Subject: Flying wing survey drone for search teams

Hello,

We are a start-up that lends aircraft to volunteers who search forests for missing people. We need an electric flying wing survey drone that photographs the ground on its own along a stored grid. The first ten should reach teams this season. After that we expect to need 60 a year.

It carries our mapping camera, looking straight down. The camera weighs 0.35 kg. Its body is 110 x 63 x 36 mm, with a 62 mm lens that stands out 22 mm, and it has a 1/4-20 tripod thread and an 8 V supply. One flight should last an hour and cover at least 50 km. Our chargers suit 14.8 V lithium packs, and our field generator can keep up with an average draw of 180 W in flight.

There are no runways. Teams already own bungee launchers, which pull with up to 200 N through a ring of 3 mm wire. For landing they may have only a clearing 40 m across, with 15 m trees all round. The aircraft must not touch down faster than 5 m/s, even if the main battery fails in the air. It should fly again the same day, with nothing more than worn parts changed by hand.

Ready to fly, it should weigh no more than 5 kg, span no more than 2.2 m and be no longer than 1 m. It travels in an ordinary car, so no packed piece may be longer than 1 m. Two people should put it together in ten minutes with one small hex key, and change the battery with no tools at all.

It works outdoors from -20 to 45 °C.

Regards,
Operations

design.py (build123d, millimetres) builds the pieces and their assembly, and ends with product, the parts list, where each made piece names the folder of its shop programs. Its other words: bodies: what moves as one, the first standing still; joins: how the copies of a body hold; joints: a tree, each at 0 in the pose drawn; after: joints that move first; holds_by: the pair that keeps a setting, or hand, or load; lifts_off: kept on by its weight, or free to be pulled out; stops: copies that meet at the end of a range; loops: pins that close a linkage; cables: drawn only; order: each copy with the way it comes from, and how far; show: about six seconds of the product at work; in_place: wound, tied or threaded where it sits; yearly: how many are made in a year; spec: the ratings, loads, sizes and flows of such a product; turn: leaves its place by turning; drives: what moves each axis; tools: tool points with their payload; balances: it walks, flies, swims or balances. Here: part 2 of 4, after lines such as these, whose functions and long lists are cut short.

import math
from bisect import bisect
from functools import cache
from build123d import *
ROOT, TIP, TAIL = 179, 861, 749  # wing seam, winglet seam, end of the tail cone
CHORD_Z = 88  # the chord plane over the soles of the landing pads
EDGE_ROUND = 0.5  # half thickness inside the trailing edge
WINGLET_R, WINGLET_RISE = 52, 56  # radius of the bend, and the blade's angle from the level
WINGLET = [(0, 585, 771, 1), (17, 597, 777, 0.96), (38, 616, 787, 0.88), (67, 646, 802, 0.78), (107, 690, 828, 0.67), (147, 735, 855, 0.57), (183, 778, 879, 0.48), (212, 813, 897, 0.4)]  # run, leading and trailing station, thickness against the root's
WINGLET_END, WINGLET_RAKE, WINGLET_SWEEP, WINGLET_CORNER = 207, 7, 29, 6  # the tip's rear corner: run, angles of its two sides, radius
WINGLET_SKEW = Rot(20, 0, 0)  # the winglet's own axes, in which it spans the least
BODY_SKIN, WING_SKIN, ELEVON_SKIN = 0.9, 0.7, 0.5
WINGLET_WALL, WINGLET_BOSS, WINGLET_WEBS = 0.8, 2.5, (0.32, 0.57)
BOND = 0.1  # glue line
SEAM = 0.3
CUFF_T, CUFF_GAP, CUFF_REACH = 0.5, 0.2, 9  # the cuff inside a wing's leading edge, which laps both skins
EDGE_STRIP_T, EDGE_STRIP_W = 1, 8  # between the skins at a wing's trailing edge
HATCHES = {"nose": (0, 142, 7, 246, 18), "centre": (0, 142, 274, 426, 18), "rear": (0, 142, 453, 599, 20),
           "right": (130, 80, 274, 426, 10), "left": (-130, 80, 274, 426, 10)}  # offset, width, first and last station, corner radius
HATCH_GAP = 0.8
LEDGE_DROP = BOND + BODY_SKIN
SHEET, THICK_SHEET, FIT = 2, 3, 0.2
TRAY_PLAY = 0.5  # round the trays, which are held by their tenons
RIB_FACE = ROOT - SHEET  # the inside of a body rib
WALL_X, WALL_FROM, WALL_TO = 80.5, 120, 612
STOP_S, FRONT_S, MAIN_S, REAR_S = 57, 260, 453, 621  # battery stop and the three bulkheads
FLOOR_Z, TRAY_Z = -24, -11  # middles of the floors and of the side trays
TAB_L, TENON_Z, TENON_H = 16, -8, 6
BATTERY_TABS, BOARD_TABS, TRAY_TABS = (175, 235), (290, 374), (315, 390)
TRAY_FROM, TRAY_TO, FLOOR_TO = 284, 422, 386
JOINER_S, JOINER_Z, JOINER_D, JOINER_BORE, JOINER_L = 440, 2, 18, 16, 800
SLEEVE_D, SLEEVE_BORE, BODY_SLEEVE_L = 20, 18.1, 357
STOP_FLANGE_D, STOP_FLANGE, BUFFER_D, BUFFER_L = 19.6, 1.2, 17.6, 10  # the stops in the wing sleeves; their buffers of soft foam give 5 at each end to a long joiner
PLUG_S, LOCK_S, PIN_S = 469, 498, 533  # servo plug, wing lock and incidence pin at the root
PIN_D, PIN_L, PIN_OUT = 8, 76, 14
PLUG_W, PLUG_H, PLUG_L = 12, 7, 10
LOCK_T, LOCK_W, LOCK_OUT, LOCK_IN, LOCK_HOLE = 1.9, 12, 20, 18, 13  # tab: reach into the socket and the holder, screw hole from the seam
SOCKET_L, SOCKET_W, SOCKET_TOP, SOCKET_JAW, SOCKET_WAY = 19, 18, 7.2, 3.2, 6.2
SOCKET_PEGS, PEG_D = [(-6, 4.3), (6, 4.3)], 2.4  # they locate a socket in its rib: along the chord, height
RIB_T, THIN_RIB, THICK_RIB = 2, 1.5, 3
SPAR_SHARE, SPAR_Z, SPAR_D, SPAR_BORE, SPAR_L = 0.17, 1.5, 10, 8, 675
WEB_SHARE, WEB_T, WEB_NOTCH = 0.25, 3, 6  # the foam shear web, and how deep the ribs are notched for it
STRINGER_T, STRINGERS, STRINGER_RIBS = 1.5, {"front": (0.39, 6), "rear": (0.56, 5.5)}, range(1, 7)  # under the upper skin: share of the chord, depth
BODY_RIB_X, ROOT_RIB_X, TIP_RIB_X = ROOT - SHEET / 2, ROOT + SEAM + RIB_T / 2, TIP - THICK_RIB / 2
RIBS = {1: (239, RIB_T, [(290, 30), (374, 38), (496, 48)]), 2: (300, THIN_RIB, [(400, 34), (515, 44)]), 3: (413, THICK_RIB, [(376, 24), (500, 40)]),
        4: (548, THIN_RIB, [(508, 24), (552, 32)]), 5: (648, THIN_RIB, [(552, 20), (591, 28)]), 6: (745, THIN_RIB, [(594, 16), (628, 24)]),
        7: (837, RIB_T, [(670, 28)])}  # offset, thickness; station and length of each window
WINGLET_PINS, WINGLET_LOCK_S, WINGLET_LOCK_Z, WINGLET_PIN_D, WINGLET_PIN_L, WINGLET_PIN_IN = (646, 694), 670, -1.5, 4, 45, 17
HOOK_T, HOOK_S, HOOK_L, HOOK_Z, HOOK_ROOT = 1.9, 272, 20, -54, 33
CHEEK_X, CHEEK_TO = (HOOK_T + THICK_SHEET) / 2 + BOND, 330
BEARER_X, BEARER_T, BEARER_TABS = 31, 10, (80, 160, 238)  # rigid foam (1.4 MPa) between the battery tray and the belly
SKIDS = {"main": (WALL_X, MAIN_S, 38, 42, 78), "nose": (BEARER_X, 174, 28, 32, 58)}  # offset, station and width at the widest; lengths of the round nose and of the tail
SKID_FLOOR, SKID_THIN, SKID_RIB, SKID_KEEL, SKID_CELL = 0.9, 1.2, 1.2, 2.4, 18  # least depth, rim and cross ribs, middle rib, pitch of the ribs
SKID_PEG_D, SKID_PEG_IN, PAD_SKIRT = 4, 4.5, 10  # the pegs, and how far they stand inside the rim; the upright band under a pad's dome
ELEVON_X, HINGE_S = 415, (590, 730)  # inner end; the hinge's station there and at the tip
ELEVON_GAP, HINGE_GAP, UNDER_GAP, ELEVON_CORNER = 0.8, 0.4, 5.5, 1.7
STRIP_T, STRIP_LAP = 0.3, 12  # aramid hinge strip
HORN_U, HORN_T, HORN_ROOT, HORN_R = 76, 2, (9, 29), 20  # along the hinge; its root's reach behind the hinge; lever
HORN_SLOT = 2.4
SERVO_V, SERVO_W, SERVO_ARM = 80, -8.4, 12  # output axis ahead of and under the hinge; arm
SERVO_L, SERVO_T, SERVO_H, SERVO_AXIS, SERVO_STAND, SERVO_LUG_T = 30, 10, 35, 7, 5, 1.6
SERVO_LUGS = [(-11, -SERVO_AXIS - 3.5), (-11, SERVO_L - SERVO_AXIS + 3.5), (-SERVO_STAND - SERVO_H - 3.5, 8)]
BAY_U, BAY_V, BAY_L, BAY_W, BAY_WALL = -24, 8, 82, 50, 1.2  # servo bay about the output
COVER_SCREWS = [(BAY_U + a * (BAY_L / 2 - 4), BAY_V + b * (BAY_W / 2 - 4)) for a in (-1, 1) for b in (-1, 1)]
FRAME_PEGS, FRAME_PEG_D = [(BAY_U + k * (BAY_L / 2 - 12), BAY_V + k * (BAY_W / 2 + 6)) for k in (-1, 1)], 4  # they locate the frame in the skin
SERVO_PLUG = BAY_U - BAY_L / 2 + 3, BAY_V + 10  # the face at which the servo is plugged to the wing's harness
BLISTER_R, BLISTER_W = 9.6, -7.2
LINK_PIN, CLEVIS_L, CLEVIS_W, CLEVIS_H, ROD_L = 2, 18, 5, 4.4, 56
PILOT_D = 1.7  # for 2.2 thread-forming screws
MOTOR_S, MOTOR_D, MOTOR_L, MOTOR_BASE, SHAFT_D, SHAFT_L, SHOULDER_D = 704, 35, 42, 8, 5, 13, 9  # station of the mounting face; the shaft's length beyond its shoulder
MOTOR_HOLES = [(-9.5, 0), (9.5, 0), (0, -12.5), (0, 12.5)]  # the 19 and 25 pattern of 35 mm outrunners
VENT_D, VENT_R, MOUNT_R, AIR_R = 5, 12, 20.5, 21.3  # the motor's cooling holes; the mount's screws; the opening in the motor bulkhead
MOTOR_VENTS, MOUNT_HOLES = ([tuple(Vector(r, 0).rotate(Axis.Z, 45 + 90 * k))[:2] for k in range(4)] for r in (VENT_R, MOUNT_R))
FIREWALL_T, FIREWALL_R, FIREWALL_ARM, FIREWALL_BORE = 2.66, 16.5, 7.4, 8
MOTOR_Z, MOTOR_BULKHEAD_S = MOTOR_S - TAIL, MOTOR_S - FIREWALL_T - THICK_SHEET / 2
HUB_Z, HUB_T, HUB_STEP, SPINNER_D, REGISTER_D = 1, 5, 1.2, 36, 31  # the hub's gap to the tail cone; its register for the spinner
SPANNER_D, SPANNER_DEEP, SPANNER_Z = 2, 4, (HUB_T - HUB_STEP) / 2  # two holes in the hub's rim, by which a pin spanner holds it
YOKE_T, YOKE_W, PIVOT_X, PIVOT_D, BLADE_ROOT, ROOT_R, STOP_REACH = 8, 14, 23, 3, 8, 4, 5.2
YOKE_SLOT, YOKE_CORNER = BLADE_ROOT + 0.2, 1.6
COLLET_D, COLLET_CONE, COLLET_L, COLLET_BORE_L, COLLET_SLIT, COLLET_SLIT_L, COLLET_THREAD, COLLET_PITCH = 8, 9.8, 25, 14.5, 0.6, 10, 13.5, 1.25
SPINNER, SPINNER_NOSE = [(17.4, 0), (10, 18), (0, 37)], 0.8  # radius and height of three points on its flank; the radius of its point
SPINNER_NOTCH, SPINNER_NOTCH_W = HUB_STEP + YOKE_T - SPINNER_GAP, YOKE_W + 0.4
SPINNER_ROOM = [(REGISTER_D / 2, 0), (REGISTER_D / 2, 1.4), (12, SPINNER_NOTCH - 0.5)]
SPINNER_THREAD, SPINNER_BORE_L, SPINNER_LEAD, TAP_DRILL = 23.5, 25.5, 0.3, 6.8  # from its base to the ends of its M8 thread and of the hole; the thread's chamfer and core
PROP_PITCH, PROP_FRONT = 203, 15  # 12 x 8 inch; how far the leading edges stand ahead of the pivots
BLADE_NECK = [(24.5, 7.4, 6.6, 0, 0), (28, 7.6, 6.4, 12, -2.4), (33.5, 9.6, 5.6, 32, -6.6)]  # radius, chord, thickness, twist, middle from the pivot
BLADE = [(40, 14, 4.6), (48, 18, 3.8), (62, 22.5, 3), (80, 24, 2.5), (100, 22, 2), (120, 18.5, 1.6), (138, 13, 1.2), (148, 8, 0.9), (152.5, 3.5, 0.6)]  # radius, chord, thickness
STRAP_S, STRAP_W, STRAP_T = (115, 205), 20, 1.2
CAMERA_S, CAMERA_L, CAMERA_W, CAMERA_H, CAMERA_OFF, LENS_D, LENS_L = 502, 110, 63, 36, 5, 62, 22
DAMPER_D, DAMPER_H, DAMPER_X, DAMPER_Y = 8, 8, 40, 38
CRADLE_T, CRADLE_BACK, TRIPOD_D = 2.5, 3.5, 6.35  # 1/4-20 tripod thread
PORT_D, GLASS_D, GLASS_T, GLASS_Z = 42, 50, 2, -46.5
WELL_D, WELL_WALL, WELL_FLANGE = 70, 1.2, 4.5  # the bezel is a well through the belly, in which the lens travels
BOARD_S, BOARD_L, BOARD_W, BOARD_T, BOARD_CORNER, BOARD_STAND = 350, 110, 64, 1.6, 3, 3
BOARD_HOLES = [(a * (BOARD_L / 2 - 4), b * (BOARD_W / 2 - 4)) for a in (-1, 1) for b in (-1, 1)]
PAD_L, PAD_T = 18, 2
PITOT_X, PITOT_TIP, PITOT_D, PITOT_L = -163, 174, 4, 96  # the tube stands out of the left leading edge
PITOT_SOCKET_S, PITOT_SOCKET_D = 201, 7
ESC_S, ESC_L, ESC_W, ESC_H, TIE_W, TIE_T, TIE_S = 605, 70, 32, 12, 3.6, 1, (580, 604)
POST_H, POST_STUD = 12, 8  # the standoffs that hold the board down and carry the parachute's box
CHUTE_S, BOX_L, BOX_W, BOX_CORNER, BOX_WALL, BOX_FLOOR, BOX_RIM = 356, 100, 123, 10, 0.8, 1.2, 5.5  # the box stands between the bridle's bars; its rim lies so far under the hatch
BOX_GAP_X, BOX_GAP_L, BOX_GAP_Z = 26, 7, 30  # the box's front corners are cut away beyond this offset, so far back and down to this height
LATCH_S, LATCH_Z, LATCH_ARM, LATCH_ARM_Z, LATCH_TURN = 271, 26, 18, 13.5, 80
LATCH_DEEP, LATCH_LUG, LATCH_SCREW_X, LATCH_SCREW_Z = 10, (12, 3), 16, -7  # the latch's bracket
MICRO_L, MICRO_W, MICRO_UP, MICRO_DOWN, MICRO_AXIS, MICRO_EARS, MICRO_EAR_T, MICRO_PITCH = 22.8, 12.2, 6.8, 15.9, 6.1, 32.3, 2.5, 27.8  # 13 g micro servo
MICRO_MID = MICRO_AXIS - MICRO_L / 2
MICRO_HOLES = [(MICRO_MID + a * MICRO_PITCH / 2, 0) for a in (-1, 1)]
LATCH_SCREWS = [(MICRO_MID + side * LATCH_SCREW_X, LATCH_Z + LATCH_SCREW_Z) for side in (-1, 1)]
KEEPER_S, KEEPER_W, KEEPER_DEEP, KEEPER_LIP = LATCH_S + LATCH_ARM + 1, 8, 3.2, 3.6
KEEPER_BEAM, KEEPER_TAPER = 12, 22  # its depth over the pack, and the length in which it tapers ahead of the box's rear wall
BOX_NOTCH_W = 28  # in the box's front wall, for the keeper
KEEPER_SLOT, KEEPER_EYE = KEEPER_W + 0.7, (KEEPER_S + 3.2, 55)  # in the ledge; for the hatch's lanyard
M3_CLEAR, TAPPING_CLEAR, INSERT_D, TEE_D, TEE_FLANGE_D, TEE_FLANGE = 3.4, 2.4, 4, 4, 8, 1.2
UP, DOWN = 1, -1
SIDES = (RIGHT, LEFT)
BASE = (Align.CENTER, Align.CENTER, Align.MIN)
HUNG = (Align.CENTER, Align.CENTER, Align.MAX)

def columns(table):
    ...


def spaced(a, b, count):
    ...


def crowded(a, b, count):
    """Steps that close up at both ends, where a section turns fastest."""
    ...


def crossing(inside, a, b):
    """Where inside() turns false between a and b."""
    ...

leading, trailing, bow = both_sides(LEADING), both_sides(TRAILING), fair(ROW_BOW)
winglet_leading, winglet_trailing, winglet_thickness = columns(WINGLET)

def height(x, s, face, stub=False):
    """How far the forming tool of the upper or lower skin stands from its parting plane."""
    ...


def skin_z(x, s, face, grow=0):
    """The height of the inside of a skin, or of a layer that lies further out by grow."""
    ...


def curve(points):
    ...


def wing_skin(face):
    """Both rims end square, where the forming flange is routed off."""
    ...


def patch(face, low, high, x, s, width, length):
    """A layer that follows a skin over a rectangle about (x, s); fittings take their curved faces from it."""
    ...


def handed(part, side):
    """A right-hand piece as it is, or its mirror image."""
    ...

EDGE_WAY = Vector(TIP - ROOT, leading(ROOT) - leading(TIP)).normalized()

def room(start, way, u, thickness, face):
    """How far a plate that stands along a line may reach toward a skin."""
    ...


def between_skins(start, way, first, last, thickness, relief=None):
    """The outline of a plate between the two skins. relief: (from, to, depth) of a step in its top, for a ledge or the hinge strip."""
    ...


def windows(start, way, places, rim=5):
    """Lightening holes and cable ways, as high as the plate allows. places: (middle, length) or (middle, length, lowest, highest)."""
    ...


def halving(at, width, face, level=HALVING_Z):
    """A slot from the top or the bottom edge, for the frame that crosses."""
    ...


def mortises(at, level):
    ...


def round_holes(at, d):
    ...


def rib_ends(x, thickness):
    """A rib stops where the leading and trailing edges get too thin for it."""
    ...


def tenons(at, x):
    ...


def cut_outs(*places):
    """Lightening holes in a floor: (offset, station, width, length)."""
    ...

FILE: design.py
def make_battery_bearer():
    """Beds the battery tray on the belly, for the landing. x is the station."""
    under = FLOOR_Z - SHEET / 2 - BOND
    with BuildPart() as bearer:
        with BuildSketch():
            add(between_skins((BEARER_X, 0), (0, 1), BEARER_TABS[0] - TAB_L / 2, BEARER_TABS[-1] + TAB_L, BEARER_T))
            halving([STOP_S], 2 * FRONT_S, UP, under)
            halving(STRAP_S, STRAP_W + 2, UP, under - 2 * STRAP_T)
            with Locations(*[(s, under) for s in BEARER_TABS]):
                Rectangle(TAB_L, 2 * SHEET)
        extrude(amount=BEARER_T / 2, both=True)
    return bearer.part


DAMPERS = [(a * DAMPER_X, -CAMERA_S + b * DAMPER_Y) for a in (-1, 1) for b in (-1, 1)]
BOARD_POSTS = [(x, y - BOARD_S) for x, y in BOARD_HOLES]


def make_board_floor():
    half, front = WALL_X - SHEET / 2 - BOND, FRONT_S + SHEET / 2 + BOND
    with BuildPart() as floor:
        with BuildSketch():
            with Locations((0, -(front + FLOOR_TO) / 2)):
                Rectangle(2 * half, FLOOR_TO - front)
            for side in SIDES:
                tenons(BOARD_TABS, side * half)
            round_holes(BOARD_POSTS, TEE_D + BOND)
            with Locations((0, -HOOK_S)):
                Rectangle(HOOK_T + FIT, 10 + FIT, mode=Mode.SUBTRACT)
            cut_outs((0, BOARD_S + 2, 80, 48), *((side * 40, 289, 58, 38) for side in SIDES))
        extrude(amount=SHEET / 2, both=True)
    return floor.part


def make_camera_floor():
    """Bonded to the belly along its edges, with a tenon into each bulkhead; it carries the motor controller too."""
    front, back = MAIN_S + SHEET / 2 + BOND, REAR_S - SHEET / 2 - BOND

    def belly(s):
        return crossing(lambda x: skin_z(x, s, DOWN, -BOND) < FLOOR_Z - SHEET / 2, 0, ROOT), -s

    edge = [belly(s) for s in spaced(CAMERA_S - 10, back, 10)]
    with BuildPart() as floor:
        with BuildSketch():
            with BuildLine():
                Spline(edge)
                Polyline(edge[-1], (0, -back), (0, -front), (edge[0][0], -front), edge[0])
            make_face()
            mirror(about=Plane.YZ)
            Rectangle(2 * (WALL_X - SHEET / 2 - BOND), 2 * TAIL, mode=Mode.INTERSECT)
            with Locations((0, -front), (0, -back)):
                Rectangle(TAB_L, 2 * SHEET)
            round_holes([(0, -CAMERA_S)], LENS_D + 8)
            round_holes(DAMPERS, TEE_D + BOND)
            with Locations(*[(side * (ESC_W + TIE_T) / 2, -s) for side in SIDES for s in TIE_S]):
                Rectangle(2.4, TIE_W + 1.4, mode=Mode.SUBTRACT)
            cut_outs((0, 557, 48, 20), (0, 592, 18, 14), *((side * 57, CAMERA_S - 6, 24, 46) for side in SIDES))
        extrude(amount=SHEET / 2, both=True)
    return floor.part


def make_side_tray():
    inner, outer = WALL_X + SHEET / 2 + TRAY_PLAY, RIB_FACE - TRAY_PLAY
    with BuildPart() as tray:
        with BuildSketch():
            with Locations(((inner + outer) / 2, -(TRAY_FROM + TRAY_TO) / 2)):
                Rectangle(outer - inner, TRAY_TO - TRAY_FROM)
            tenons(TRAY_TABS, inner)
            tenons(TRAY_TABS, outer)
            cut_outs((93, 353, 12, 116), (165, 353, 12, 116), (128, 374, 12, 30), (128, 328, 44, 8))
        extrude(amount=SHEET / 2, both=True)
    return tray.part


def root_fittings(pin_hole):
    """What passes through both ribs at the wing seam."""
    round_holes([(JOINER_S, JOINER_Z)], SLEEVE_D + FIT)
    round_holes([(PIN_S, 0)], pin_hole)
    with Locations((PLUG_S, 0)):
        Rectangle(PLUG_W + FIT, PLUG_H + FIT, mode=Mode.SUBTRACT)
    with Locations((LOCK_S, 0)):
        Rectangle(LOCK_W + 0.4, LOCK_T + 0.4, mode=Mode.SUBTRACT)


def peg_holes(station, z):
    round_holes([(station + s, z + high) for s, high in SOCKET_PEGS], PEG_D + FIT)


def make_body_rib():
    line = (BODY_RIB_X, 0), (0, 1)
    with BuildPart() as rib:
        with BuildSketch():
            add(between_skins(*line, *rib_ends(BODY_RIB_X, SHEET), SHEET))
            add(windows(*line, [(243, 22), (282, 32), (353, 98, -6, 10), (415, 16)]), mode=Mode.SUBTRACT)
            root_fittings(PIN_D + FIT)
            peg_holes(LOCK_S, 0)
            mortises(TRAY_TABS, TRAY_Z)
            with Locations((FRONT_S, TENON_Z), (MAIN_S, TENON_Z)):
                Rectangle(SHEET + FIT, TENON_H + FIT, mode=Mode.SUBTRACT)
        extrude(amount=SHEET / 2, both=True)
    return rib.part


def make_pin_doubler():
    with BuildPart() as doubler:
        with BuildSketch():
            SlotOverall(26, 13)
            Circle((PIN_D + FIT) / 2, mode=Mode.SUBTRACT)
        extrude(amount=THICK_SHEET / 2, both=True)
    return doubler.part


def make_launch_hook():
    """Keyed into the front bulkhead and the board's floor; the bungee's ring slips off it aft. x is the station."""
    belly, under = skin_z(0, HOOK_S, DOWN) + 1, FLOOR_Z - SHEET / 2 - BOND
    with BuildPart() as hook:
        with BuildSketch():
            Polygon((FRONT_S - 8, belly), (HOOK_S, belly), (HOOK_S, belly - 3), (HOOK_S + 6, HOOK_Z), (HOOK_S + HOOK_L, HOOK_Z), (HOOK_S + HOOK_L, HOOK_Z + 3), (HOOK_S + 11, HOOK_Z + 3),
                    (HOOK_S + 11, belly), (HOOK_S + HOOK_ROOT, belly + 1), (HOOK_S + HOOK_ROOT, under), (HOOK_S + 5, under), (HOOK_S + 5, under + SHEET), (HOOK_S - 5, under + SHEET), (HOOK_S - 5, under),
                    (FRONT_S - 8, under), align=None)
            halving([FRONT_S], SHEET, UP, FLOOR_Z - 10)
            round_holes([(HOOK_S + 1, under - 9), (HOOK_S + HOOK_ROOT - 11, under - 9)], 9)
        extrude(amount=HOOK_T / 2, both=True)
    return hook.part


def make_hook_cheek():
    """One on each side of the hook: they spread the bungee's pull over the belly, the board's floor and the front bulkhead."""
    with BuildPart() as cheek:
        with BuildSketch():
            add(between_skins((CHEEK_X, 0), (0, 1), FRONT_S + SHEET / 2 + BOND, CHEEK_TO, THICK_SHEET))
            halving([FRONT_S], CHEEK_TO, UP, FLOOR_Z - SHEET / 2 - BOND)
        extrude(amount=THICK_SHEET / 2, both=True)
    return cheek.part


def make_tube(d, bore, length, lead_in=0):
    with BuildPart() as tube:
        with BuildSketch(Plane.YZ):
            Circle(d / 2)
            if bore:
                Circle(bore / 2, mode=Mode.SUBTRACT)
        extrude(amount=length)
        if lead_in:
            chamfer(tube.edges().filter_by(GeomType.CIRCLE).group_by(SortBy.RADIUS)[-1], lead_in)
    return tube.part


WING_SLEEVE_END = RIBS[3][0] + THICK_RIB / 2
WING_SLEEVE_L = WING_SLEEVE_END - ROOT - SEAM


def make_body_sleeve():
    return make_tube(SLEEVE_D, SLEEVE_BORE, BODY_SLEEVE_L)


def make_wing_sleeve():
    return make_tube(SLEEVE_D, SLEEVE_BORE, WING_SLEEVE_L)


STOP_L = WING_SLEEVE_END - JOINER_L / 2 - BUFFER_L - 2 * BOND


def make_joiner_stop():
    """Caps the wing sleeve; its flange seats on the sleeve's end. z runs inboard."""
    with BuildPart() as stop:
        Cylinder(STOP_FLANGE_D / 2, STOP_FLANGE, align=HUNG)
        Cylinder(SLEEVE_BORE / 2 - BOND, STOP_L, align=BASE)
        chamfer(stop.edges().group_by(Axis.Z)[-1], 0.3)
    return stop.part


def make_joiner_buffer():
    """Stuck on the stop; it centres the joiner, and takes up the tolerances of tube, sleeves and body."""
    with BuildPart() as buffer:
        Cylinder(BUFFER_D / 2, BUFFER_L, align=BASE)
    return buffer.part


def make_lock_tab():
    """Bonded into a wing or winglet, with holes that key the glue; x runs outboard from the seam."""
    with BuildPart() as tab:
        with BuildSketch():
            with Locations(((LOCK_IN - LOCK_OUT) / 2, 0)):
                RectangleRounded(LOCK_IN + LOCK_OUT, LOCK_W, 3)
            round_holes([(-LOCK_HOLE, 0)], M3_CLEAR)
            round_holes([(7, 0), (13, 0)], 3)
        extrude(amount=LOCK_T / 2, both=True)
    return tab.part


def make_lock_socket():
    """Takes a tab. The screw comes from below, passes the lower jaw and clamps the tab to the upper one, which has an insert. The origin is on the screw."""
    mouth, roof = LOCK_HOLE - THICK_RIB - BOND, LOCK_T / 2 + 0.05
    end = mouth - SOCKET_L + 1.6
    with BuildPart() as socket:
        with Locations((mouth - SOCKET_L / 2, 0, -SOCKET_JAW)):
            Box(SOCKET_L, SOCKET_W, SOCKET_TOP + SOCKET_JAW, align=BASE)
        with BuildSketch(Plane.XZ):
            Polygon((end, -roof - 0.3), (mouth, -roof - 0.3), (mouth, roof + 0.5), (mouth - 2, roof), (end, roof), align=None)
        extrude(amount=LOCK_W / 2 + 0.2, both=True, mode=Mode.SUBTRACT)
        Cylinder(SOCKET_WAY / 2, SOCKET_JAW, align=HUNG, mode=Mode.SUBTRACT)
        Cylinder(M3_CLEAR / 2, SOCKET_TOP, align=BASE, mode=Mode.SUBTRACT)
        with Locations((0, 0, SOCKET_TOP)):
            Hole(INSERT_D / 2, 4)
        with BuildSketch(Plane.YZ.offset(mouth)):
            with Locations(*SOCKET_PEGS):
                Circle(PEG_D / 2)
        extrude(amount=2)
        chamfer(socket.edges().group_by(Axis.X)[-1], 0.3)
    return socket.part


def make_tab_holder():
    length = LOCK_IN - RIB_T + 1
    with BuildPart() as holder:
        Box(length, SOCKET_W, 8, align=(Align.MIN, Align.CENTER, Align.CENTER))
        Box(2 * length, LOCK_W + FIT, LOCK_T + FIT, mode=Mode.SUBTRACT)
    return holder.part


def skid_outline(name, inset=0):
    """The teardrop plan of a skid and its pad, about its widest place."""
    _, _, width, nose, tail = SKIDS[name]
    with BuildSketch() as outline:
        with BuildLine():
            EllipticalCenterArc((0, 0), width / 2 - inset, nose - 2 * inset, start_angle=0, arc_size=180)
            EllipticalCenterArc((0, 0), width / 2 - inset, tail - 3 * inset, start_angle=180, arc_size=180)
        make_face()
    return outline.sketch


def skid_pegs(name):
    """Where a skid's two pegs pass the belly, on either side of the frame behind it."""
    x, station, width, *_ = SKIDS[name]
    places = [(x + k * (width / 2 - SKID_PEG_IN), station + k * SKID_CELL / 2) for k in (-1, 1)]
    return [Vector(u, -s, skin_z(u, s, DOWN, BODY_SKIN / 2)) for u, s in places]


@cache
def skid_seat(name):
    """A skid's flat underside: level across, and along the belly fore and aft."""
    x, station, _, nose, tail = SKIDS[name]

    def belly(u, v):
        return Vector(x + u, v - station, skin_z(x + u, station - v, DOWN, BODY_SKIN + 1.5 * BOND + SKID_THIN))

    seat = Plane(belly(0, 0), x_dir=(1, 0, 0), z_dir=Vector(1, 0, 0).cross(belly(0, nose) - belly(0, -tail)))
    return seat.offset(min(seat.to_local_coords(belly(p.X, p.Y)).Z for p in skid_outline(name).wire().positions(spaced(0, 1, 40))))


def make_skid(name, side):
    """A ribbed shoe, bonded under the belly; it gathers its pad's push onto the frame behind its middle rib."""
    (x, station, width, nose, tail), seat = SKIDS[name], skid_seat(name)
    with BuildPart() as skid:
        extrude(skid_outline(name), amount=16)
        with BuildSketch(Plane.XY.offset(SKID_FLOOR)):
            add(skid_outline(name, SKID_RIB))
            Rectangle(SKID_KEEL, 2 * tail, mode=Mode.SUBTRACT)
            with Locations(*[(0, k * SKID_CELL) for k in range(1 - round(tail / SKID_CELL), round(nose / SKID_CELL))]):
                Rectangle(width, SKID_RIB, mode=Mode.SUBTRACT)
        extrude(amount=16, mode=Mode.SUBTRACT)
        add(seat.to_local_coords(patch(DOWN, BODY_SKIN + 1.5 * BOND, 25, x, station + (tail - nose) / 2, width + 10, nose + tail + 10)), mode=Mode.INTERSECT)
        for peg in map(seat.to_local_coords, skid_pegs(name)):
            with Locations((peg.X, peg.Y)):
                Cylinder(SKID_PEG_D / 2, peg.Z + 1.5, align=BASE)
    return handed(skid.part, side)


def pad_place(name):
    """On a skid's underside: y runs forward, z down."""
    seat = skid_seat(name).offset(-BOND / 2)
    return Plane(seat.origin, x_dir=-seat.x_dir, z_dir=-seat.z_dir)


def pad_dome(name):
    """The height of a pad's dome, with which it just reaches the floor."""
    (*_, nose, tail), place = SKIDS[name], pad_place(name)
    lean, level = place.y_dir.Z, -place.z_dir.Z
    drop = CHORD_Z + place.origin.Z - PAD_SKIRT * level
    return math.sqrt(drop ** 2 - (lean * (nose if lean < 0 else tail)) ** 2) / level


def make_landing_pad(name):
    """Stuck to its skid with double-sided tape, and peeled off when it is worn."""
    with BuildPart() as dome:
        with BuildSketch():
            add(skid_outline(name))
            split(bisect_by=Plane.YZ)
        revolve(axis=Axis.Y, revolution_arc=-180)
        scale(by=(1, 1, 2 * pad_dome(name) / SKIDS[name][2]), about=(0, 0, 0))
    with BuildPart() as pad:
        extrude(skid_outline(name), amount=PAD_SKIRT)
        with Locations((0, 0, PAD_SKIRT)):
            add(dome.part)
    return pad.part


# ---------------------------------------------------------------- wings
def hinge_point(x, face=UP):
    s = HINGE_S[0] + (HINGE_S[1] - HINGE_S[0]) * (x - ELEVON_X) / (TIP - ELEVON_X)
    return Vector(x, -s, skin_z(x, s, face, -BOND))


def elevon_plane(face):
    """The inside of an elevon's flat upper or lower skin: x along the hinge, y forward."""
    inner, outer, middle = hinge_point(ELEVON_X, face), hinge_point(TIP, face), (ELEVON_X + TIP) / 2
    edge = Vector(middle, -trailing(middle), face * EDGE_ROUND)
    return Plane(inner, x_dir=outer - inner, z_dir=(edge - inner).cross(outer - inner))


ELEVON = {face: elevon_plane(face) for face in (UP, DOWN)}
HINGE_AXIS = ELEVON[UP].x_dir
HINGE_WAY = Vector(HINGE_AXIS.X, HINGE_AXIS.Y, 0).normalized()
FORWARD = Vector(0, 0, 1).cross(HINGE_WAY)
LINKAGE = Plane(ELEVON[UP].origin + HINGE_AXIS * HORN_U, x_dir=HINGE_AXIS, z_dir=HINGE_AXIS.cross(FORWARD))  # on the hinge, in the horn's plane
SERVO = LINKAGE.shift_origin(LINKAGE.origin + FORWARD * SERVO_V).offset(SERVO_W)  # on the servo's axis, in the arm's plane
HINGE_WEB = Vector(ELEVON_X, HINGE_S[0] - (1 + RIB_T / 2) / HINGE_WAY.X), Vector(HINGE_WAY.X, -HINGE_WAY.Y)


def span_line(share):
    """The start (offset, station) and the way of a straight member through one share of the root's and the tip's chord."""
    start, end = (Vector(x, leading(x) + share * (trailing(x) - leading(x))) for x in (ROOT, TIP))
    return start, (end - start).normalized()


SPAR, SHEAR_WEB, STRINGER_LINES = span_line(SPAR_SHARE), span_line(WEB_SHARE), {name: span_line(share) for name, (share, _) in STRINGERS.items()}


def on_line(start, way, x):
    """The station of a spar or web at an offset."""
    return start.Y + (x - start.X) * way.Y / way.X


def skewed(thickness, crossed, way):
    """The width of a slot for a plate that crosses at a slant."""
    return (thickness + crossed * abs(way.Y)) / way.X


def elevon_cutout(face):
    """What the elevon takes out of a wing skin."""
    ahead = (HINGE_GAP / 2 if face == UP else 0.8) / HINGE_WAY.X
    inner, outer = ELEVON_X - ELEVON_GAP / 2, TIP + 10
    with BuildSketch() as cutout:
        Polygon((inner, hinge_point(inner).Y + ahead), (inner, -trailing(inner) - 10), (outer, -trailing(outer) - 10), (outer, hinge_point(outer).Y + ahead), align=None)
        fillet(cutout.vertices().sort_by(Axis.Y)[-1], ELEVON_CORNER)
    return cutout.sketch


def lower_wing_openings():
    with BuildSketch() as openings:
        with Locations(Location(tuple(SERVO.from_local_coords((BAY_U, BAY_V, 0)))[:2], math.degrees(math.atan2(HINGE_WAY.Y, HINGE_WAY.X)))):
            RectangleRounded(BAY_L + 1, BAY_W + 1, 4.5)
        with Locations((TIP - LOCK_HOLE, -WINGLET_LOCK_S)):
            Circle(3.5)  # way to the winglet's screw
        with Locations(*[tuple(SERVO.from_local_coords((u, v, -SERVO_T / 2)))[:2] for u, v in FRAME_PEGS]):
            Circle(FRAME_PEG_D / 2 + FIT)
    return openings.faces()


@cache
def right_wing_skin(face):
    with BuildPart() as skin:
        add(wing_skin(face))
        for opening in [elevon_cutout(face), *(lower_wing_openings() if face == DOWN else [])]:
            extrude(opening, amount=40, dir=(0, 0, face), mode=Mode.SUBTRACT)
    return skin.part


def make_wing_skin(face, side):
    return handed(right_wing_skin(face), side)


def notch_floor(line, x, depth):
    """The level to which a rib is notched where a web or stringer crosses it."""
    return round(skin_z(x, on_line(*line, x), UP) - depth, 1)


def rib_outline(x, thickness, holes, cuffed=False):
    """A wing rib from the nose, or from behind the cuff, to the edge strip; beside the elevon it ends at the hinge web."""
    line, (first, last), relief = ((x, 0), (0, 1)), rib_ends(x, thickness), None
    if cuffed:
        first, last = leading(x + thickness / 2) + (CUFF_REACH + 0.5) / EDGE_WAY.X, min(last, trailing(x - thickness / 2) - EDGE_STRIP_W - 0.5)
    if x > ELEVON_X:
        last = on_line(*HINGE_WEB, x) - skewed(RIB_T, thickness, HINGE_WEB[1]) / 2 - 0.05
        relief = (last - STRIP_LAP, last + 1, STRIP_T + 3 * BOND)
    with BuildSketch() as outline:
        add(between_skins(*line, first, last, thickness, relief))
        if holes:
            add(windows(*line, holes, 4), mode=Mode.SUBTRACT)
    return outline.sketch


def make_root_rib():
    with BuildPart() as rib:
        with BuildSketch():
            add(rib_outline(ROOT_RIB_X, RIB_T, [(278, 58), (358, 60), (408, 26)]))
            root_fittings(PIN_D + FIT)
        extrude(amount=RIB_T / 2, both=True)
    return rib.part


def make_wing_rib(number):
    x, thickness, holes = RIBS[number]
    stringers = [(STRINGER_LINES[name], STRINGER_T, depth) for name, (_, depth) in STRINGERS.items() if number in STRINGER_RIBS]
    with BuildPart() as rib:
        with BuildSketch():
            add(rib_outline(x, thickness, holes, cuffed=True))
            with Locations((on_line(*SPAR, x), SPAR_Z)):
                SlotOverall(skewed(SPAR_D + FIT, thickness, SPAR[1]), SPAR_D + FIT, mode=Mode.SUBTRACT)
            for line, width, depth in [(SHEAR_WEB, WEB_T, WEB_NOTCH), *stringers]:
                halving([on_line(*line, x)], skewed(width, thickness, line[1]), UP, notch_floor(line, x, depth + BOND))
            if x < ELEVON_X:
                round_holes([(JOINER_S, JOINER_Z)], SLEEVE_D + FIT)
            if x < ROOT + PIN_L - PIN_OUT:
                round_holes([(PIN_S, 0)], PIN_D + FIT)
            if x > TIP - WINGLET_PIN_L + WINGLET_PIN_IN:
                round_holes([(s, WINGLET_LOCK_Z) for s in WINGLET_PINS], WINGLET_PIN_D + FIT)
        extrude(amount=thickness / 2, both=True)
    return rib.part

def make_tip_rib():
    with BuildPart() as rib:
        with BuildSketch():
            add(rib_outline(TIP_RIB_X, THICK_RIB, []))
            round_holes([(s, WINGLET_LOCK_Z) for s in WINGLET_PINS], WINGLET_PIN_D + FIT)
            peg_holes(WINGLET_LOCK_S, WINGLET_LOCK_Z)
            with Locations((WINGLET_LOCK_S, WINGLET_LOCK_Z)):
                Rectangle(LOCK_W + 0.4, LOCK_T + 0.4, mode=Mode.SUBTRACT)
        extrude(amount=THICK_RIB / 2, both=True)
    return rib.part


def plan(line):
    return tuple(line[0])[:2], tuple(line[1])[:2]


def run_to(line, x):
    """How far along a member an offset lies."""
    return (x - line[0].X) / line[1].X


def make_shear_web():
    """Joins the two skins at their thickest, from the root rib to the tip rib."""
    clear = skewed(0, WEB_T, SHEAR_WEB[1]) / 2 + BOND
    with BuildPart() as web:
        with BuildSketch():
            add(between_skins(*plan(SHEAR_WEB), run_to(SHEAR_WEB, ROOT + SEAM + RIB_T) + clear, run_to(SHEAR_WEB, TIP - THICK_RIB) - clear, WEB_T))
            for x, thickness, _ in RIBS.values():
                halving([run_to(SHEAR_WEB, x)], skewed(thickness, WEB_T, SHEAR_WEB[1]), DOWN, notch_floor(SHEAR_WEB, x, WEB_NOTCH))
        extrude(amount=WEB_T / 2, both=True)
    return web.part


def make_stringer(name):
    """Stiffens the upper skin; it lies in the ribs' notches, and is hollowed where it passes over the sleeve."""
    line, depth = STRINGER_LINES[name], STRINGERS[name][1]
    first, last = run_to(line, RIBS[STRINGER_RIBS[0]][0]) - 4, run_to(line, RIBS[STRINGER_RIBS[-1]][0]) + 4
    top = [(u, room(*plan(line), u, STRINGER_T, UP)) for u in spaced(first, last, 24)]
    bottom = [(u, z - depth + BOND) for u, z in top]
    with BuildPart() as stringer:
        with BuildSketch():
            with BuildLine():
                Spline(top)
                Line(top[-1], bottom[-1])
                Spline(bottom)
                Line(bottom[0], top[0])
            make_face()
            with Locations(((JOINER_S - line[0].Y) / line[1].Y, JOINER_Z)):
                Ellipse((SLEEVE_D + FIT + STRINGER_T) / 2 / line[1].Y, (SLEEVE_D + FIT) / 2, mode=Mode.SUBTRACT)
        extrude(amount=STRINGER_T / 2, both=True)
    return stringer.part


def make_hinge_web():
    length = run_to(HINGE_WEB, TIP) - 0.5
    with BuildPart() as web:
        with BuildSketch():
            add(between_skins(*plan(HINGE_WEB), 0, length, RIB_T, (-1, length + 1, STRIP_T + 2 * BOND)))
        extrude(amount=RIB_T / 2, both=True)
    return web.part


def elevon_outline(plane, behind):
    """The elevon's plan on one of its planes, from so far behind the hinge to the trailing edge."""
    def on_plane(x, y):
        z = plane.origin.Z - ((x - plane.origin.X) * plane.z_dir.X + (y - plane.origin.Y) * plane.z_dir.Y) / plane.z_dir.Z
        return tuple(plane.to_local_coords(Vector(x, y, z)))[:2]

    inner, outer = ELEVON_X + ELEVON_GAP / 2, TIP - ELEVON_GAP
    return [on_plane(inner, hinge_point(inner).Y - behind / HINGE_WAY.X), on_plane(inner, -trailing(inner)), on_plane(outer, -trailing(outer)), on_plane(outer, hinge_point(outer).Y - behind / HINGE_WAY.X)]


def horn_slot():
    with Locations((HORN_U, -sum(HORN_ROOT) / 2)):
        SlotOverall(HORN_ROOT[1] - HORN_ROOT[0] + HORN_SLOT + 1, HORN_SLOT, rotation=90, mode=Mode.SUBTRACT)


def make_elevon_skin(face):
    with BuildPart() as skin:
        with BuildSketch():
            Polygon(*elevon_outline(ELEVON[face], HINGE_GAP / 2 if face == UP else UNDER_GAP), align=None)
            if face == UP:
                fillet(vertices().sort_by(Axis.X)[0], ELEVON_CORNER)
            horn_slot()
        extrude(amount=ELEVON_SKIN / 2, both=True)
    return skin.part


CORE_UNDERSIDE = Plane(ELEVON[UP].location.inverse() * ELEVON[DOWN].offset(0.05).location)


def make_elevon_core(side):
    """A foam wedge, with a rebate for the hinge strip."""
    with BuildPart() as core:
        with BuildSketch():
            Polygon(*elevon_outline(ELEVON[UP], UNDER_GAP), align=None)
            horn_slot()
        extrude(amount=-12, dir=(0, 0, 1))
        split(bisect_by=CORE_UNDERSIDE, keep=Keep.TOP)
        Box(2 * TIP, 2 * STRIP_LAP + 1, 2 * (STRIP_T + BOND), mode=Mode.SUBTRACT)
    return handed(core.part, side)


STRIP_L = 452
STRIP_U = (TIP - ELEVON_X) / HINGE_WAY.X / 2


def make_hinge_strip():
    with BuildPart() as hinge:
        with BuildSketch():
            Rectangle(STRIP_L, 2 * STRIP_LAP)
            with Locations((HORN_U - STRIP_U, -STRIP_LAP)):
                Rectangle(5, 2 * (STRIP_LAP - HORN_ROOT[0] + 2), mode=Mode.SUBTRACT)  # passes the horn
        extrude(amount=STRIP_T / 2, both=True)
    return hinge.part


def make_horn():
    """x runs forward from the hinge and y up; its root ends flush with the top skin."""
    def top(v):
        return v, LINKAGE.to_local_coords(ELEVON[UP].from_local_coords((HORN_U, v, ELEVON_SKIN - BOND))).Z

    front, back = top(-HORN_ROOT[0]), top(-HORN_ROOT[1])
    with BuildPart() as horn:
        with BuildSketch():
            Polygon(front, back, (back[0], -12), (-1, -HORN_R - 2.8), (1.5, -HORN_R + 2.5), (front[0], -12.5), align=None)
            with Locations((0, -HORN_R)):
                Circle(3.2)
                Circle(LINK_PIN / 2 + 0.015, mode=Mode.SUBTRACT)
        extrude(amount=HORN_T / 2, both=True)
    return horn.part


def servo_bay_skin(low, high):
    """A layer along the lower skin, in the servo's coordinates."""
    middle = SERVO.from_local_coords((BAY_U, BAY_V, 0))
    return SERVO.to_local_coords(patch(DOWN, low, high, middle.X, -middle.Y, 116, 100))


def cover_seat(u, v):
    """The level on which the cover bears at one of its screws."""
    p = SERVO.from_local_coords((u, v, 0))
    return round(skin_z(p.X, -p.Y, DOWN) - p.Z + 1.2, 1)


def make_servo_frame(side):
    """Bonded onto the lower skin round its opening; the servo and the cover are screwed to it from below."""
    bed = SERVO_T / 2 + BOND
    with BuildPart() as frame:
        with Locations((BAY_U, BAY_V, bed + BAY_WALL)):
            Box(BAY_L + 7, BAY_W + 7, 20, align=HUNG)
        fillet(frame.edges().filter_by(Axis.Z), 6)
        with Locations(*[(u, v, bed + BAY_WALL) for u, v in FRAME_PEGS]):
            Cylinder(FRAME_PEG_D / 2 + 1.2, 20, align=HUNG)
        add(servo_bay_skin(-BOND, 20), mode=Mode.SUBTRACT)
        for u, v in FRAME_PEGS:
            with Locations((u, v, 0)):
                Cylinder(FRAME_PEG_D / 2, 1.2 + WING_SKIN - cover_seat(u, v), align=HUNG)
        with BuildSketch(Plane.XY.offset(bed)):
            with Locations((BAY_U, BAY_V)):
                RectangleRounded(BAY_L + 7 - 2 * BAY_WALL - 1, BAY_W + 7 - 2 * BAY_WALL - 1, 4.5)
        extrude(amount=-20, mode=Mode.SUBTRACT)
        for (u, v), seat in [*((at, SERVO_LUG_T / 2) for at in SERVO_LUGS), *((at, cover_seat(*at)) for at in COVER_SCREWS)]:
            with Locations((u, v, seat)):
                Cylinder(2.9, bed - seat, align=BASE)
                Cylinder(PILOT_D / 2, 7, align=BASE, mode=Mode.SUBTRACT)
        with Locations((-56, BAY_V, bed), (-27, BAY_V, bed), (5, BAY_V, bed)):
            Box(16, 30, 5, mode=Mode.SUBTRACT)
        with Locations((BAY_U - BAY_L / 2 - 3, SERVO_PLUG[1], 0)):
            Box(4, PLUG_W + FIT, PLUG_H + FIT, mode=Mode.SUBTRACT)  # takes the servo's socket
    return handed(frame.part, side)


def blister(radius):
    """The fairing over the servo arm, open aft."""
    with BuildPart() as fairing:
        with BuildSketch(Plane.XY.offset(BLISTER_W)):
            with BuildLine():
                EllipticalCenterArc((0, 6), radius, 2 * radius, start_angle=0, arc_size=90)
                Polyline((0, 6 + 2 * radius), (0, -30), (radius, -30), (radius, 6))
            make_face()
        revolve(axis=Axis((0, 0, BLISTER_W), (0, 1, 0)))
    return fairing.part.rotate(Axis((0, 0, BLISTER_W), (0, 1, 0)), -90)


def make_servo_cover(side):
    with BuildPart() as cover:
        add(blister(BLISTER_R) & servo_bay_skin(0.2, 20))
        add(servo_bay_skin(-0.3, WING_SKIN))
        add(blister(BLISTER_R - 1), mode=Mode.SUBTRACT)
        with BuildSketch():
            with Locations((BAY_U, BAY_V)):
                RectangleRounded(BAY_L, BAY_W, 4)
        extrude(amount=-30, mode=Mode.INTERSECT)
        for u, v in COVER_SCREWS:
            with Locations((u, v, cover_seat(u, v))):
                Cylinder(2.9, 1.7, align=HUNG)
                Cylinder(1.2, 10, mode=Mode.SUBTRACT)
            with Locations((u, v, cover_seat(u, v) - 1.6)):
                Cylinder(2.3, 3, align=HUNG, mode=Mode.SUBTRACT)
    return handed(cover.part, side)


def winglet_plane(run):
    """Square to the winglet's span, so far from its root: x aft, y toward the inner face."""
    turn = min(run / WINGLET_R, math.radians(WINGLET_RISE))
    along = Vector(math.cos(turn), 0, math.sin(turn))
    origin = Vector(TIP + SEAM + WINGLET_R * math.sin(turn), 0, WINGLET_R * (1 - math.cos(turn))) + along * (run - WINGLET_R * turn)
    return Plane(origin, x_dir=(0, -1, 0), z_dir=-along)


def winglet_section(run, grow):
    """The wing's tip aerofoil at the winglet's chord and thickness, grown from the inside of its wall; the hollow stops short of both edges."""
    front, back, plane, edges = winglet_leading(run), winglet_trailing(run), winglet_plane(run), []
    for face in (UP, DOWN):
        heights = [0, *(face * winglet_thickness(run) * height(TIP, s, face) for s in crowded(leading(TIP), trailing(TIP), 20)[1:-1]), 0]
        line = [Vector(s, z) for s, z in zip(crowded(front, back, 20), heights)]
        ways = [Vector(0, face), *((b - a).normalized() for a, b in zip(line, line[2:])), Vector(0, -face)]
        edges.append(curve([plane.from_local_coords(p + Vector(-way.Y, way.X) * (face * grow)) for p, way in zip(line, ways)][slice(None) if grow else slice(2, -2)]))
    return Wire(edges if grow else [*edges, *(Edge.make_line(edges[0] @ t, edges[1] @ t) for t in (0, 1))])


def winglet_web(run, share):
    middle = winglet_leading(run) + share * (winglet_trailing(run) - winglet_leading(run))
    return winglet_plane(run).location * Pos(middle, 0) * Wire.make_rect(1.5 * WINGLET_WALL, 30)


@cache
def right_winglet():
    seam, end = TIP + SEAM, winglet_plane(WINGLET_END)
    with BuildPart() as hollow:
        add(Solid.make_loft([winglet_section(run, 0) for run in spaced(1.2, WINGLET_END - 14, 16)]))
        for share in WINGLET_WEBS:
            add(Solid.make_loft([winglet_web(run, share) for run in spaced(0, WINGLET_END, 16)]), mode=Mode.SUBTRACT)
        for s, width in [(WINGLET_LOCK_S, LOCK_W), *((s, WINGLET_PIN_D) for s in WINGLET_PINS)]:
            with Locations((seam, -s, 0)):
                Box(2 * LOCK_IN + 2, width + 2 * WINGLET_BOSS, 50, mode=Mode.SUBTRACT)  # bosses from wall to wall, round the tab and the pins
    with BuildSketch(Plane(end.from_local_coords((winglet_trailing(WINGLET_END), 0)), x_dir=end.x_dir, z_dir=end.y_dir)) as planform:
        with BuildLine():
            ahead, inboard = Vector(-400, 0).rotate(Axis.Z, WINGLET_RAKE), Vector(0, -300).rotate(Axis.Z, -WINGLET_SWEEP)
            FilletPolyline(ahead, (0, 0), inboard, ahead + inboard, radius=WINGLET_CORNER, close=True)
        make_face()
    with BuildPart() as winglet:
        add(Solid.make_loft([winglet_section(run, WINGLET_WALL) for run in spaced(0, WINGLET[-1][0], 18)]))
        extrude(planform.sketch, WINGLET_R, both=True, mode=Mode.INTERSECT)
        add(hollow.part, mode=Mode.SUBTRACT)
        with Locations((seam, -WINGLET_LOCK_S, WINGLET_LOCK_Z)):
            Box(2 * LOCK_IN + FIT, LOCK_W + FIT, LOCK_T + FIT, mode=Mode.SUBTRACT)
        with Locations(*[Location((seam, -s, WINGLET_LOCK_Z), (0, 90, 0)) for s in WINGLET_PINS]):
            Cylinder((WINGLET_PIN_D + FIT) / 2, 2 * WINGLET_PIN_IN + FIT, mode=Mode.SUBTRACT)
        with Locations(*[Location((seam, -s, z), (0, 90, 0)) for s, z in ((615, 1), (656, 0), (715, -2))]):
            Cylinder(2, 6, mode=Mode.SUBTRACT)  # vents
    return winglet.part


def make_winglet(side):
    shell = right_winglet()
    with BuildPart() as winglet:
        add(WINGLET_SKEW.inverse() * shell)
    return handed(winglet.part, side)


# ---------------------------------------------------------------- propeller drive: z runs aft along the shaft
def make_firewall():
    """The motor's cross mount, screwed in from behind with the motor on it; its vents lie over the motor's own."""
    with BuildPart() as firewall:
        with BuildSketch():
            Circle(FIREWALL_R)
            with PolarLocations(0, 2, 45, 180):
                SlotCenterToCenter(2 * MOUNT_R, FIREWALL_ARM)
            round_holes([(0, 0)], FIREWALL_BORE)
            round_holes(MOTOR_HOLES + MOUNT_HOLES, M3_CLEAR)
            round_holes(MOTOR_VENTS, VENT_D + 0.4)
        extrude(amount=-FIREWALL_T)
    return firewall.part


def make_motor_stator():
    """The mounting face lies on z = 0."""
    with BuildPart() as stator:
        Cylinder(MOTOR_D / 2, MOTOR_BASE, align=BASE)
        chamfer(stator.edges().group_by(Axis.Z)[0], 2)
        Cylinder(6, MOTOR_L - 5, align=BASE)
        with Locations((0, 0, MOTOR_BASE + 3)):
            Cylinder(MOTOR_D / 2 - 3.5, 24, align=BASE)
            with PolarLocations(11.5, 12):
                Box(7, 1.4, 24, align=BASE, mode=Mode.SUBTRACT)  # between the coils
        with Locations(*MOTOR_VENTS):
            Cylinder(VENT_D / 2, MOTOR_BASE, align=BASE, mode=Mode.SUBTRACT)
        with Locations(*MOTOR_HOLES):
            Cylinder(1.5, 6, align=BASE, mode=Mode.SUBTRACT)
        Hole(SHAFT_D / 2 + 0.03)
    return stator.part


def make_motor_rotor():
    """The collet seats on the shoulder at the can's end."""
    shoulder = HUB_Z - MOTOR_Z
    with BuildPart() as rotor:
        with Locations((0, 0, MOTOR_L)):
            Cylinder(MOTOR_D / 2, MOTOR_L - MOTOR_BASE - 0.5, align=HUNG)
        chamfer(rotor.edges().group_by(Axis.Z)[-1], 2)
        Cylinder(MOTOR_D / 2 - 3.1, MOTOR_L - 4.5, align=BASE, mode=Mode.SUBTRACT)
        with PolarLocations(10, 5):
            Hole(3)
        with Locations((0, 0, MOTOR_L)):
            Cylinder(SHOULDER_D / 2, shoulder - MOTOR_L, align=BASE)
        Cylinder(SHAFT_D / 2, shoulder + SHAFT_L, align=BASE)
        chamfer(rotor.edges().group_by(Axis.Z)[-1], 0.4)
    return rotor.part


def make_collet():
    """The spinner draws its slit cone into the hub, and so closes it on the shaft."""
    r, bore = COLLET_D / 2, SHAFT_D / 2
    with BuildPart() as collet:
        with BuildSketch(Plane.XZ):
            Polygon((bore + 0.3, 0), (COLLET_CONE / 2, 0), (r, HUB_T), (r, COLLET_L - 0.8), (r - 0.8, COLLET_L), (0, COLLET_L),
                    (0, COLLET_BORE_L + bore * math.tan(math.radians(31))), (bore, COLLET_BORE_L), (bore, 0.3), align=None)
        revolve(axis=Axis.Z)
        Box(2 * COLLET_CONE, COLLET_SLIT, COLLET_SLIT_L, align=BASE, mode=Mode.SUBTRACT)
    return collet.part


HUB_PROFILE = [(COLLET_CONE / 2, 0), (SPINNER_D / 2, 0), (SPINNER[0][0] + 0.1, HUB_T - HUB_STEP), (REGISTER_D / 2 - 0.05, HUB_T - HUB_STEP),
               (REGISTER_D / 2 - 0.05, HUB_T - 0.3), (REGISTER_D / 2 - 0.35, HUB_T), (COLLET_D / 2, HUB_T)]


def make_hub():
    with BuildPart() as hub:
        with BuildSketch(Plane.XZ):
            Polygon(*HUB_PROFILE, align=None)
        revolve(axis=Axis.Z)
        with Locations(*[Location((side * SPINNER_D / 2, 0, SPANNER_Z), (0, side * 90, 0)) for side in SIDES]):
            Hole(SPANNER_D / 2, SPANNER_DEEP)
    return hub.part


def make_yoke():
    """A fork at each end takes a blade, whose lugs stop against the fork's floor."""
    with BuildPart() as yoke:
        with BuildSketch(Plane.XZ):
            SlotCenterToCenter(2 * PIVOT_X, YOKE_T)
            round_holes([(-PIVOT_X, 0), (PIVOT_X, 0)], PIVOT_D + 0.03)
        extrude(amount=YOKE_W / 2, both=True)
        with BuildSketch():
            Circle(COLLET_D / 2 + 0.05)
            with Locations(*[(side * (PIVOT_X - STOP_REACH + 10), 0) for side in SIDES]):
                RectangleRounded(20, YOKE_SLOT, YOKE_CORNER)
        extrude(amount=YOKE_T, both=True, mode=Mode.SUBTRACT)
    return yoke.part


def spinner_outline():
    """Half of the cone, from its base to its point."""
    with BuildSketch() as outline:
        with BuildLine():
            ThreePointArc(*SPINNER)
            mirror(about=Plane.YZ)
            Line((-SPINNER[0][0], 0), SPINNER[0])
        make_face()
        fillet(outline.vertices().sort_by(Axis.Y)[-1], SPINNER_NOSE)
        split(bisect_by=Plane.YZ)
    return outline.sketch


def make_spinner():
    """It is the propeller's nut. Its notch sits astride the yoke, and the two are turned onto the collet's thread as one while the hub is held; the propeller's drag tightens it."""
    r, floor = COLLET_D / 2, SPINNER_ROOM[-1][1]
    with BuildPart() as spinner:
        with BuildSketch(Plane.XZ):
            add(spinner_outline())
            Polygon((0, 0), *SPINNER_ROOM, (r + SPINNER_LEAD + SPINNER_NOTCH - floor, floor), (r, SPINNER_NOTCH + SPINNER_LEAD), (r, SPINNER_THREAD), (TAP_DRILL / 2, SPINNER_THREAD),
                    (TAP_DRILL / 2, SPINNER_BORE_L), (0, SPINNER_BORE_L + TAP_DRILL / 2 * math.tan(math.radians(20))), align=None, mode=Mode.SUBTRACT)
        revolve(axis=Axis.Z)
        Box(2 * SPINNER_D, SPINNER_NOTCH_W, SPINNER_NOTCH, align=BASE, mode=Mode.SUBTRACT)
    return spinner.part


def blade_section(radius, chord, thickness, twist, middle):
    """The leading edge lies toward +y and forward (-z); the cambered face looks forward."""
    turn, taper = math.radians(twist), min((radius - PIVOT_X) / 60, 0.45)
    points = []
    for t in spaced(0, 2 * math.pi, 12)[:-1]:
        a, b = chord / 2 * math.cos(t), thickness / 2 * math.sin(t) * (1 + taper * math.cos(t)) - 0.08 * taper * chord * math.sin(t) ** 2
        points.append((radius - PIVOT_X, a * math.cos(turn) + b * math.sin(turn), middle + b * math.cos(turn) - a * math.sin(turn)))
    return Wire([Edge.make_spline(points, periodic=True, parameters=list(range(13)))])


def make_blade():
    """The origin is on the pivot."""
    rows = list(BLADE_NECK)
    for radius, chord, thickness in BLADE:
        twist = math.atan(PROP_PITCH / (2 * math.pi * radius))
        rows.append((radius, chord, thickness, math.degrees(twist), chord / 2 * math.sin(twist) - PROP_FRONT))
    shape, reach = columns(rows), STOP_REACH - 0.05
    with BuildPart() as blade:
        with BuildSketch(Plane.XZ):
            Circle(ROOT_R)
        extrude(amount=BLADE_ROOT / 2, both=True)
        with BuildSketch(Plane.XZ):
            Polygon((-reach, -0.5), (-reach, -3.5), (0, -3.5), (0, 0), (-3, 1), align=None)  # stops it open
            Polygon((0.5, reach), (-1, 3), (0, 0), (3.5, 0), (3.5, reach), align=None)  # stops it folded
        extrude(amount=YOKE_SLOT / 2 - YOKE_CORNER - 0.2, both=True)
        add(Solid.make_loft([blade_section(r, *(column(r) for column in shape)) for r in crowded(rows[0][0] - 3, rows[-1][0] + 1, 24)[3:-1]]))
        Cylinder(PIVOT_D / 2 + 0.04, 2 * BLADE_ROOT, rotation=(90, 0, 0), mode=Mode.SUBTRACT)
    return blade.part


# ---------------------------------------------------------------- parachute bay
ALONG = Plane((0, 0, 0), x_dir=(0, -1, 0), z_dir=(-1, 0, 0))  # for side views: x is the station, y is up
FLOOR_TOP, TRAY_TOP = FLOOR_Z + SHEET / 2, TRAY_Z + SHEET / 2
BOARD_Z = FLOOR_TOP + BOARD_STAND
BOX_Z = BOARD_Z + BOARD_T + POST_H
LID_EDGE = HATCHES["centre"][3] - HATCH_GAP
LID_PIVOT = LID_EDGE - 0.2, skin_z(0, LID_EDGE, UP) + 0.2  # the hatch rolls on its rear edge


def bay_deck(depth):
    """All that lies higher than so far under the centre hatch."""
    return patch(UP, -depth, 30, 0, CHUTE_S, BOX_W + 10, BOX_L + 60)


def make_parachute_box():
    """Its smooth walls keep the canopy off the ledge, the latch and the leads; the bridle's front legs pass through its open corners, and never bear on it."""
    with BuildPart() as box:
        with BuildSketch(Plane.XY.offset(BOX_Z)):
            with Locations((0, -CHUTE_S)):
                RectangleRounded(BOX_W, BOX_L, BOX_CORNER)
        extrude(amount=66)
        offset(amount=-BOX_WALL, openings=box.faces().sort_by(Axis.Z)[-1])
        with BuildSketch(Plane.XY.offset(BOX_Z)):
            with Locations((0, -CHUTE_S)):
                RectangleRounded(BOX_W, BOX_L, BOX_CORNER)
        extrude(amount=BOX_FLOOR)
        add(bay_deck(BOX_RIM), mode=Mode.SUBTRACT)
        with BuildSketch(Plane.XZ.offset(CHUTE_S - BOX_L / 2)):
            with Locations(*[(side * (BOX_GAP_X + BOX_W / 2), BOX_GAP_Z + BOX_W / 2) for side in SIDES]):
                RectangleRounded(BOX_W, BOX_W, 8)
            with Locations((0, skin_z(0, CHUTE_S - BOX_L / 2, UP) - KEEPER_BEAM - 2)):
                RectangleRounded(BOX_NOTCH_W, BOX_W, 4, align=(Align.CENTER, Align.MIN))
        extrude(amount=BOX_GAP_L, both=True, mode=Mode.SUBTRACT)
        with Locations(*[(x, y, BOX_Z) for x, y in BOARD_POSTS]):
            Cylinder(M3_CLEAR / 2, 4 * BOX_FLOOR, mode=Mode.SUBTRACT)
    return box.part


def make_keeper():
    """A beam bonded along the centre hatch, which it keeps flush against the pilot chute's spring. The latch's finger lies over its foot; its lip hooks under the ledge at the rear, and slips out as the hatch swings up."""
    def under(s, depth):
        return s, skin_z(0, s, UP) - depth

    foot, tip, top = LATCH_Z + LATCH_ARM_Z - BOND, LID_EDGE + HATCH_GAP + KEEPER_LIP, LEDGE_DROP + 0.3
    wall = CHUTE_S + BOX_L / 2
    beam = [under(s, KEEPER_BEAM) for s in spaced(KEEPER_S + 7, wall - KEEPER_TAPER, 6)]
    with BuildPart() as keeper:
        with BuildSketch(ALONG):
            with BuildLine():
                Spline(beam)
                Polyline(beam[-1], under(wall, KEEPER_DEEP), under(tip, KEEPER_DEEP), under(tip, top + 0.6), under(tip - 1.5, top), under(LID_EDGE - 0.7, top),
                         (LID_EDGE - 0.7, 65), (KEEPER_S, 65), (KEEPER_S, foot), (KEEPER_S - 5, foot), (KEEPER_S - 5, foot - 2.6), (KEEPER_S + 4, foot - 2.6), beam[0])
            make_face()
            round_holes([KEEPER_EYE], 2)
        extrude(amount=KEEPER_W / 2, both=True)
        chamfer(keeper.edges().filter_by(Axis.Y).filter_by_position(Axis.Z, foot - BOND, foot + BOND), 0.8)  # leads the finger on
        add(bay_deck(BOND / 4), mode=Mode.SUBTRACT)
    return keeper.part


def make_latch_bracket():
    """A fork for the latch servo, open aft; it is keyed into the front bulkhead and screwed from the nose bay. The origin is on the servo's axis, under its ears."""
    front = LATCH_S - FRONT_S - SHEET / 2
    with BuildPart() as bracket:
        with Locations((MICRO_MID, front, 0)):
            Box(2 * LATCH_SCREW_X + 7, front + 5, LATCH_DEEP, align=(Align.CENTER, Align.MAX, Align.MAX))
            Box(LATCH_LUG[0], SHEET - BOND, LATCH_LUG[1], align=(Align.CENTER, Align.MIN, Align.MAX))
        with Locations((MICRO_MID, 0)):
            Box(MICRO_L + 0.5, MICRO_W + 0.5, 3 * LATCH_DEEP, mode=Mode.SUBTRACT)
        with Locations(*MICRO_HOLES):
            Hole(PILOT_D / 2)
        with Locations(*[Location((x, front, LATCH_SCREW_Z), (-90, 0, 0)) for x, _ in LATCH_SCREWS]):
            Hole(PILOT_D / 2, 8.3)
    return bracket.part


# ---------------------------------------------------------------- camera, board and pitot
CRADLE_Z = FLOOR_Z + SHEET / 2 + DAMPER_H
TRIPOD_Z = CAMERA_H / 2


def make_cradle():
    """The camera lies lens down on it and is held by its tripod thread."""
    with BuildPart() as cradle:
        with BuildSketch():
            RectangleRounded(2 * DAMPER_X + 10, 2 * DAMPER_Y + 10, 5)
            Circle(LENS_D / 2 + 1, mode=Mode.SUBTRACT)
            round_holes([(x, y + CAMERA_S) for x, y in DAMPERS], M3_CLEAR)
        extrude(amount=CRADLE_T)
        with BuildSketch(Plane.XZ.offset(CAMERA_W / 2)):
            with Locations((0, CRADLE_T + (TRIPOD_Z + 9) / 2)):
                Trapezoid(66, TRIPOD_Z + 9, 52)
            round_holes([(0, CRADLE_T + TRIPOD_Z)], TRIPOD_D + 0.35)
        extrude(amount=CRADLE_BACK)
        with BuildSketch(Plane.YZ.offset(-12), Plane.YZ.offset(12)):
            Polygon((-CAMERA_W / 2 - 1, CRADLE_T), (-CAMERA_W / 2 - 1, TRIPOD_Z + 5), (-CAMERA_W / 2 - CRADLE_BACK, TRIPOD_Z + 5), (-DAMPER_Y - 5, CRADLE_T), align=None)
        extrude(amount=1, both=True)
    return cradle.part


def make_bezel():
    """Its flange is bonded inside the belly; the window is bedded in silicone on its floor."""
    outer, floor = WELL_D / 2, GLASS_Z - WELL_WALL
    reach = WELL_D + 4 * WELL_FLANGE
    with BuildPart() as bezel:
        with Locations((0, -CAMERA_S, floor - 1)):
            Cylinder(outer + WELL_FLANGE, 20, align=BASE)
        add(patch(DOWN, -BOND, 20, 0, CAMERA_S, reach, reach), mode=Mode.SUBTRACT)
        with Locations((0, -CAMERA_S, floor)):
            Cylinder(outer, 18, align=BASE)
        add(patch(DOWN, -BOND - WELL_WALL, 20, 0, CAMERA_S, reach, reach), mode=Mode.INTERSECT)
        chamfer(bezel.edges().group_by(Axis.Z)[0], 0.8)
        with Locations((0, -CAMERA_S, GLASS_Z)):
            Cylinder(outer - WELL_WALL, 20, align=BASE, mode=Mode.SUBTRACT)
            Cylinder(GLASS_D / 2 + 0.5 + WELL_WALL, GLASS_T - 0.5, align=BASE)
            Cylinder(GLASS_D / 2 + 0.5, GLASS_T, align=BASE, mode=Mode.SUBTRACT)
            Hole(PORT_D / 2)
    return bezel.part


def make_power_board():
    with BuildPart() as board:
        with BuildSketch():
            RectangleRounded(BOARD_L, BOARD_W, BOARD_CORNER)
            round_holes(BOARD_HOLES, 3.2)
        extrude(amount=BOARD_T)
    return board.part


def make_pad():
    with BuildPart() as pad:
        with BuildSketch():
            RectangleRounded(PAD_L, PAD_L, 2)
        extrude(amount=PAD_T)
    return pad.part


def make_pitot_socket():
    """Goes in through the leading edge and the front bulkhead; z runs aft."""
    length, r = FRONT_S + 3 - PITOT_SOCKET_S, PITOT_SOCKET_D / 2
    with BuildPart() as socket:
        with BuildSketch(Plane.XZ):
            Polygon((PITOT_D / 2 + BOND, 0), (r - 0.6, 0), (r + 1, 4), (r + 1, 5), (r, 6), (r, length), (PITOT_D / 2 + BOND, length), align=None)
        revolve(axis=Axis.Z)
    return socket.part


# ---------------------------------------------------------------- bought parts
def block(width, length, high, radius):
    with BuildPart() as case:
        with BuildSketch():
            RectangleRounded(width, length, radius)
        extrude(amount=high)
        chamfer(case.edges().group_by(Axis.Z)[-1], min(radius / 2, high / 5))
    return case.part
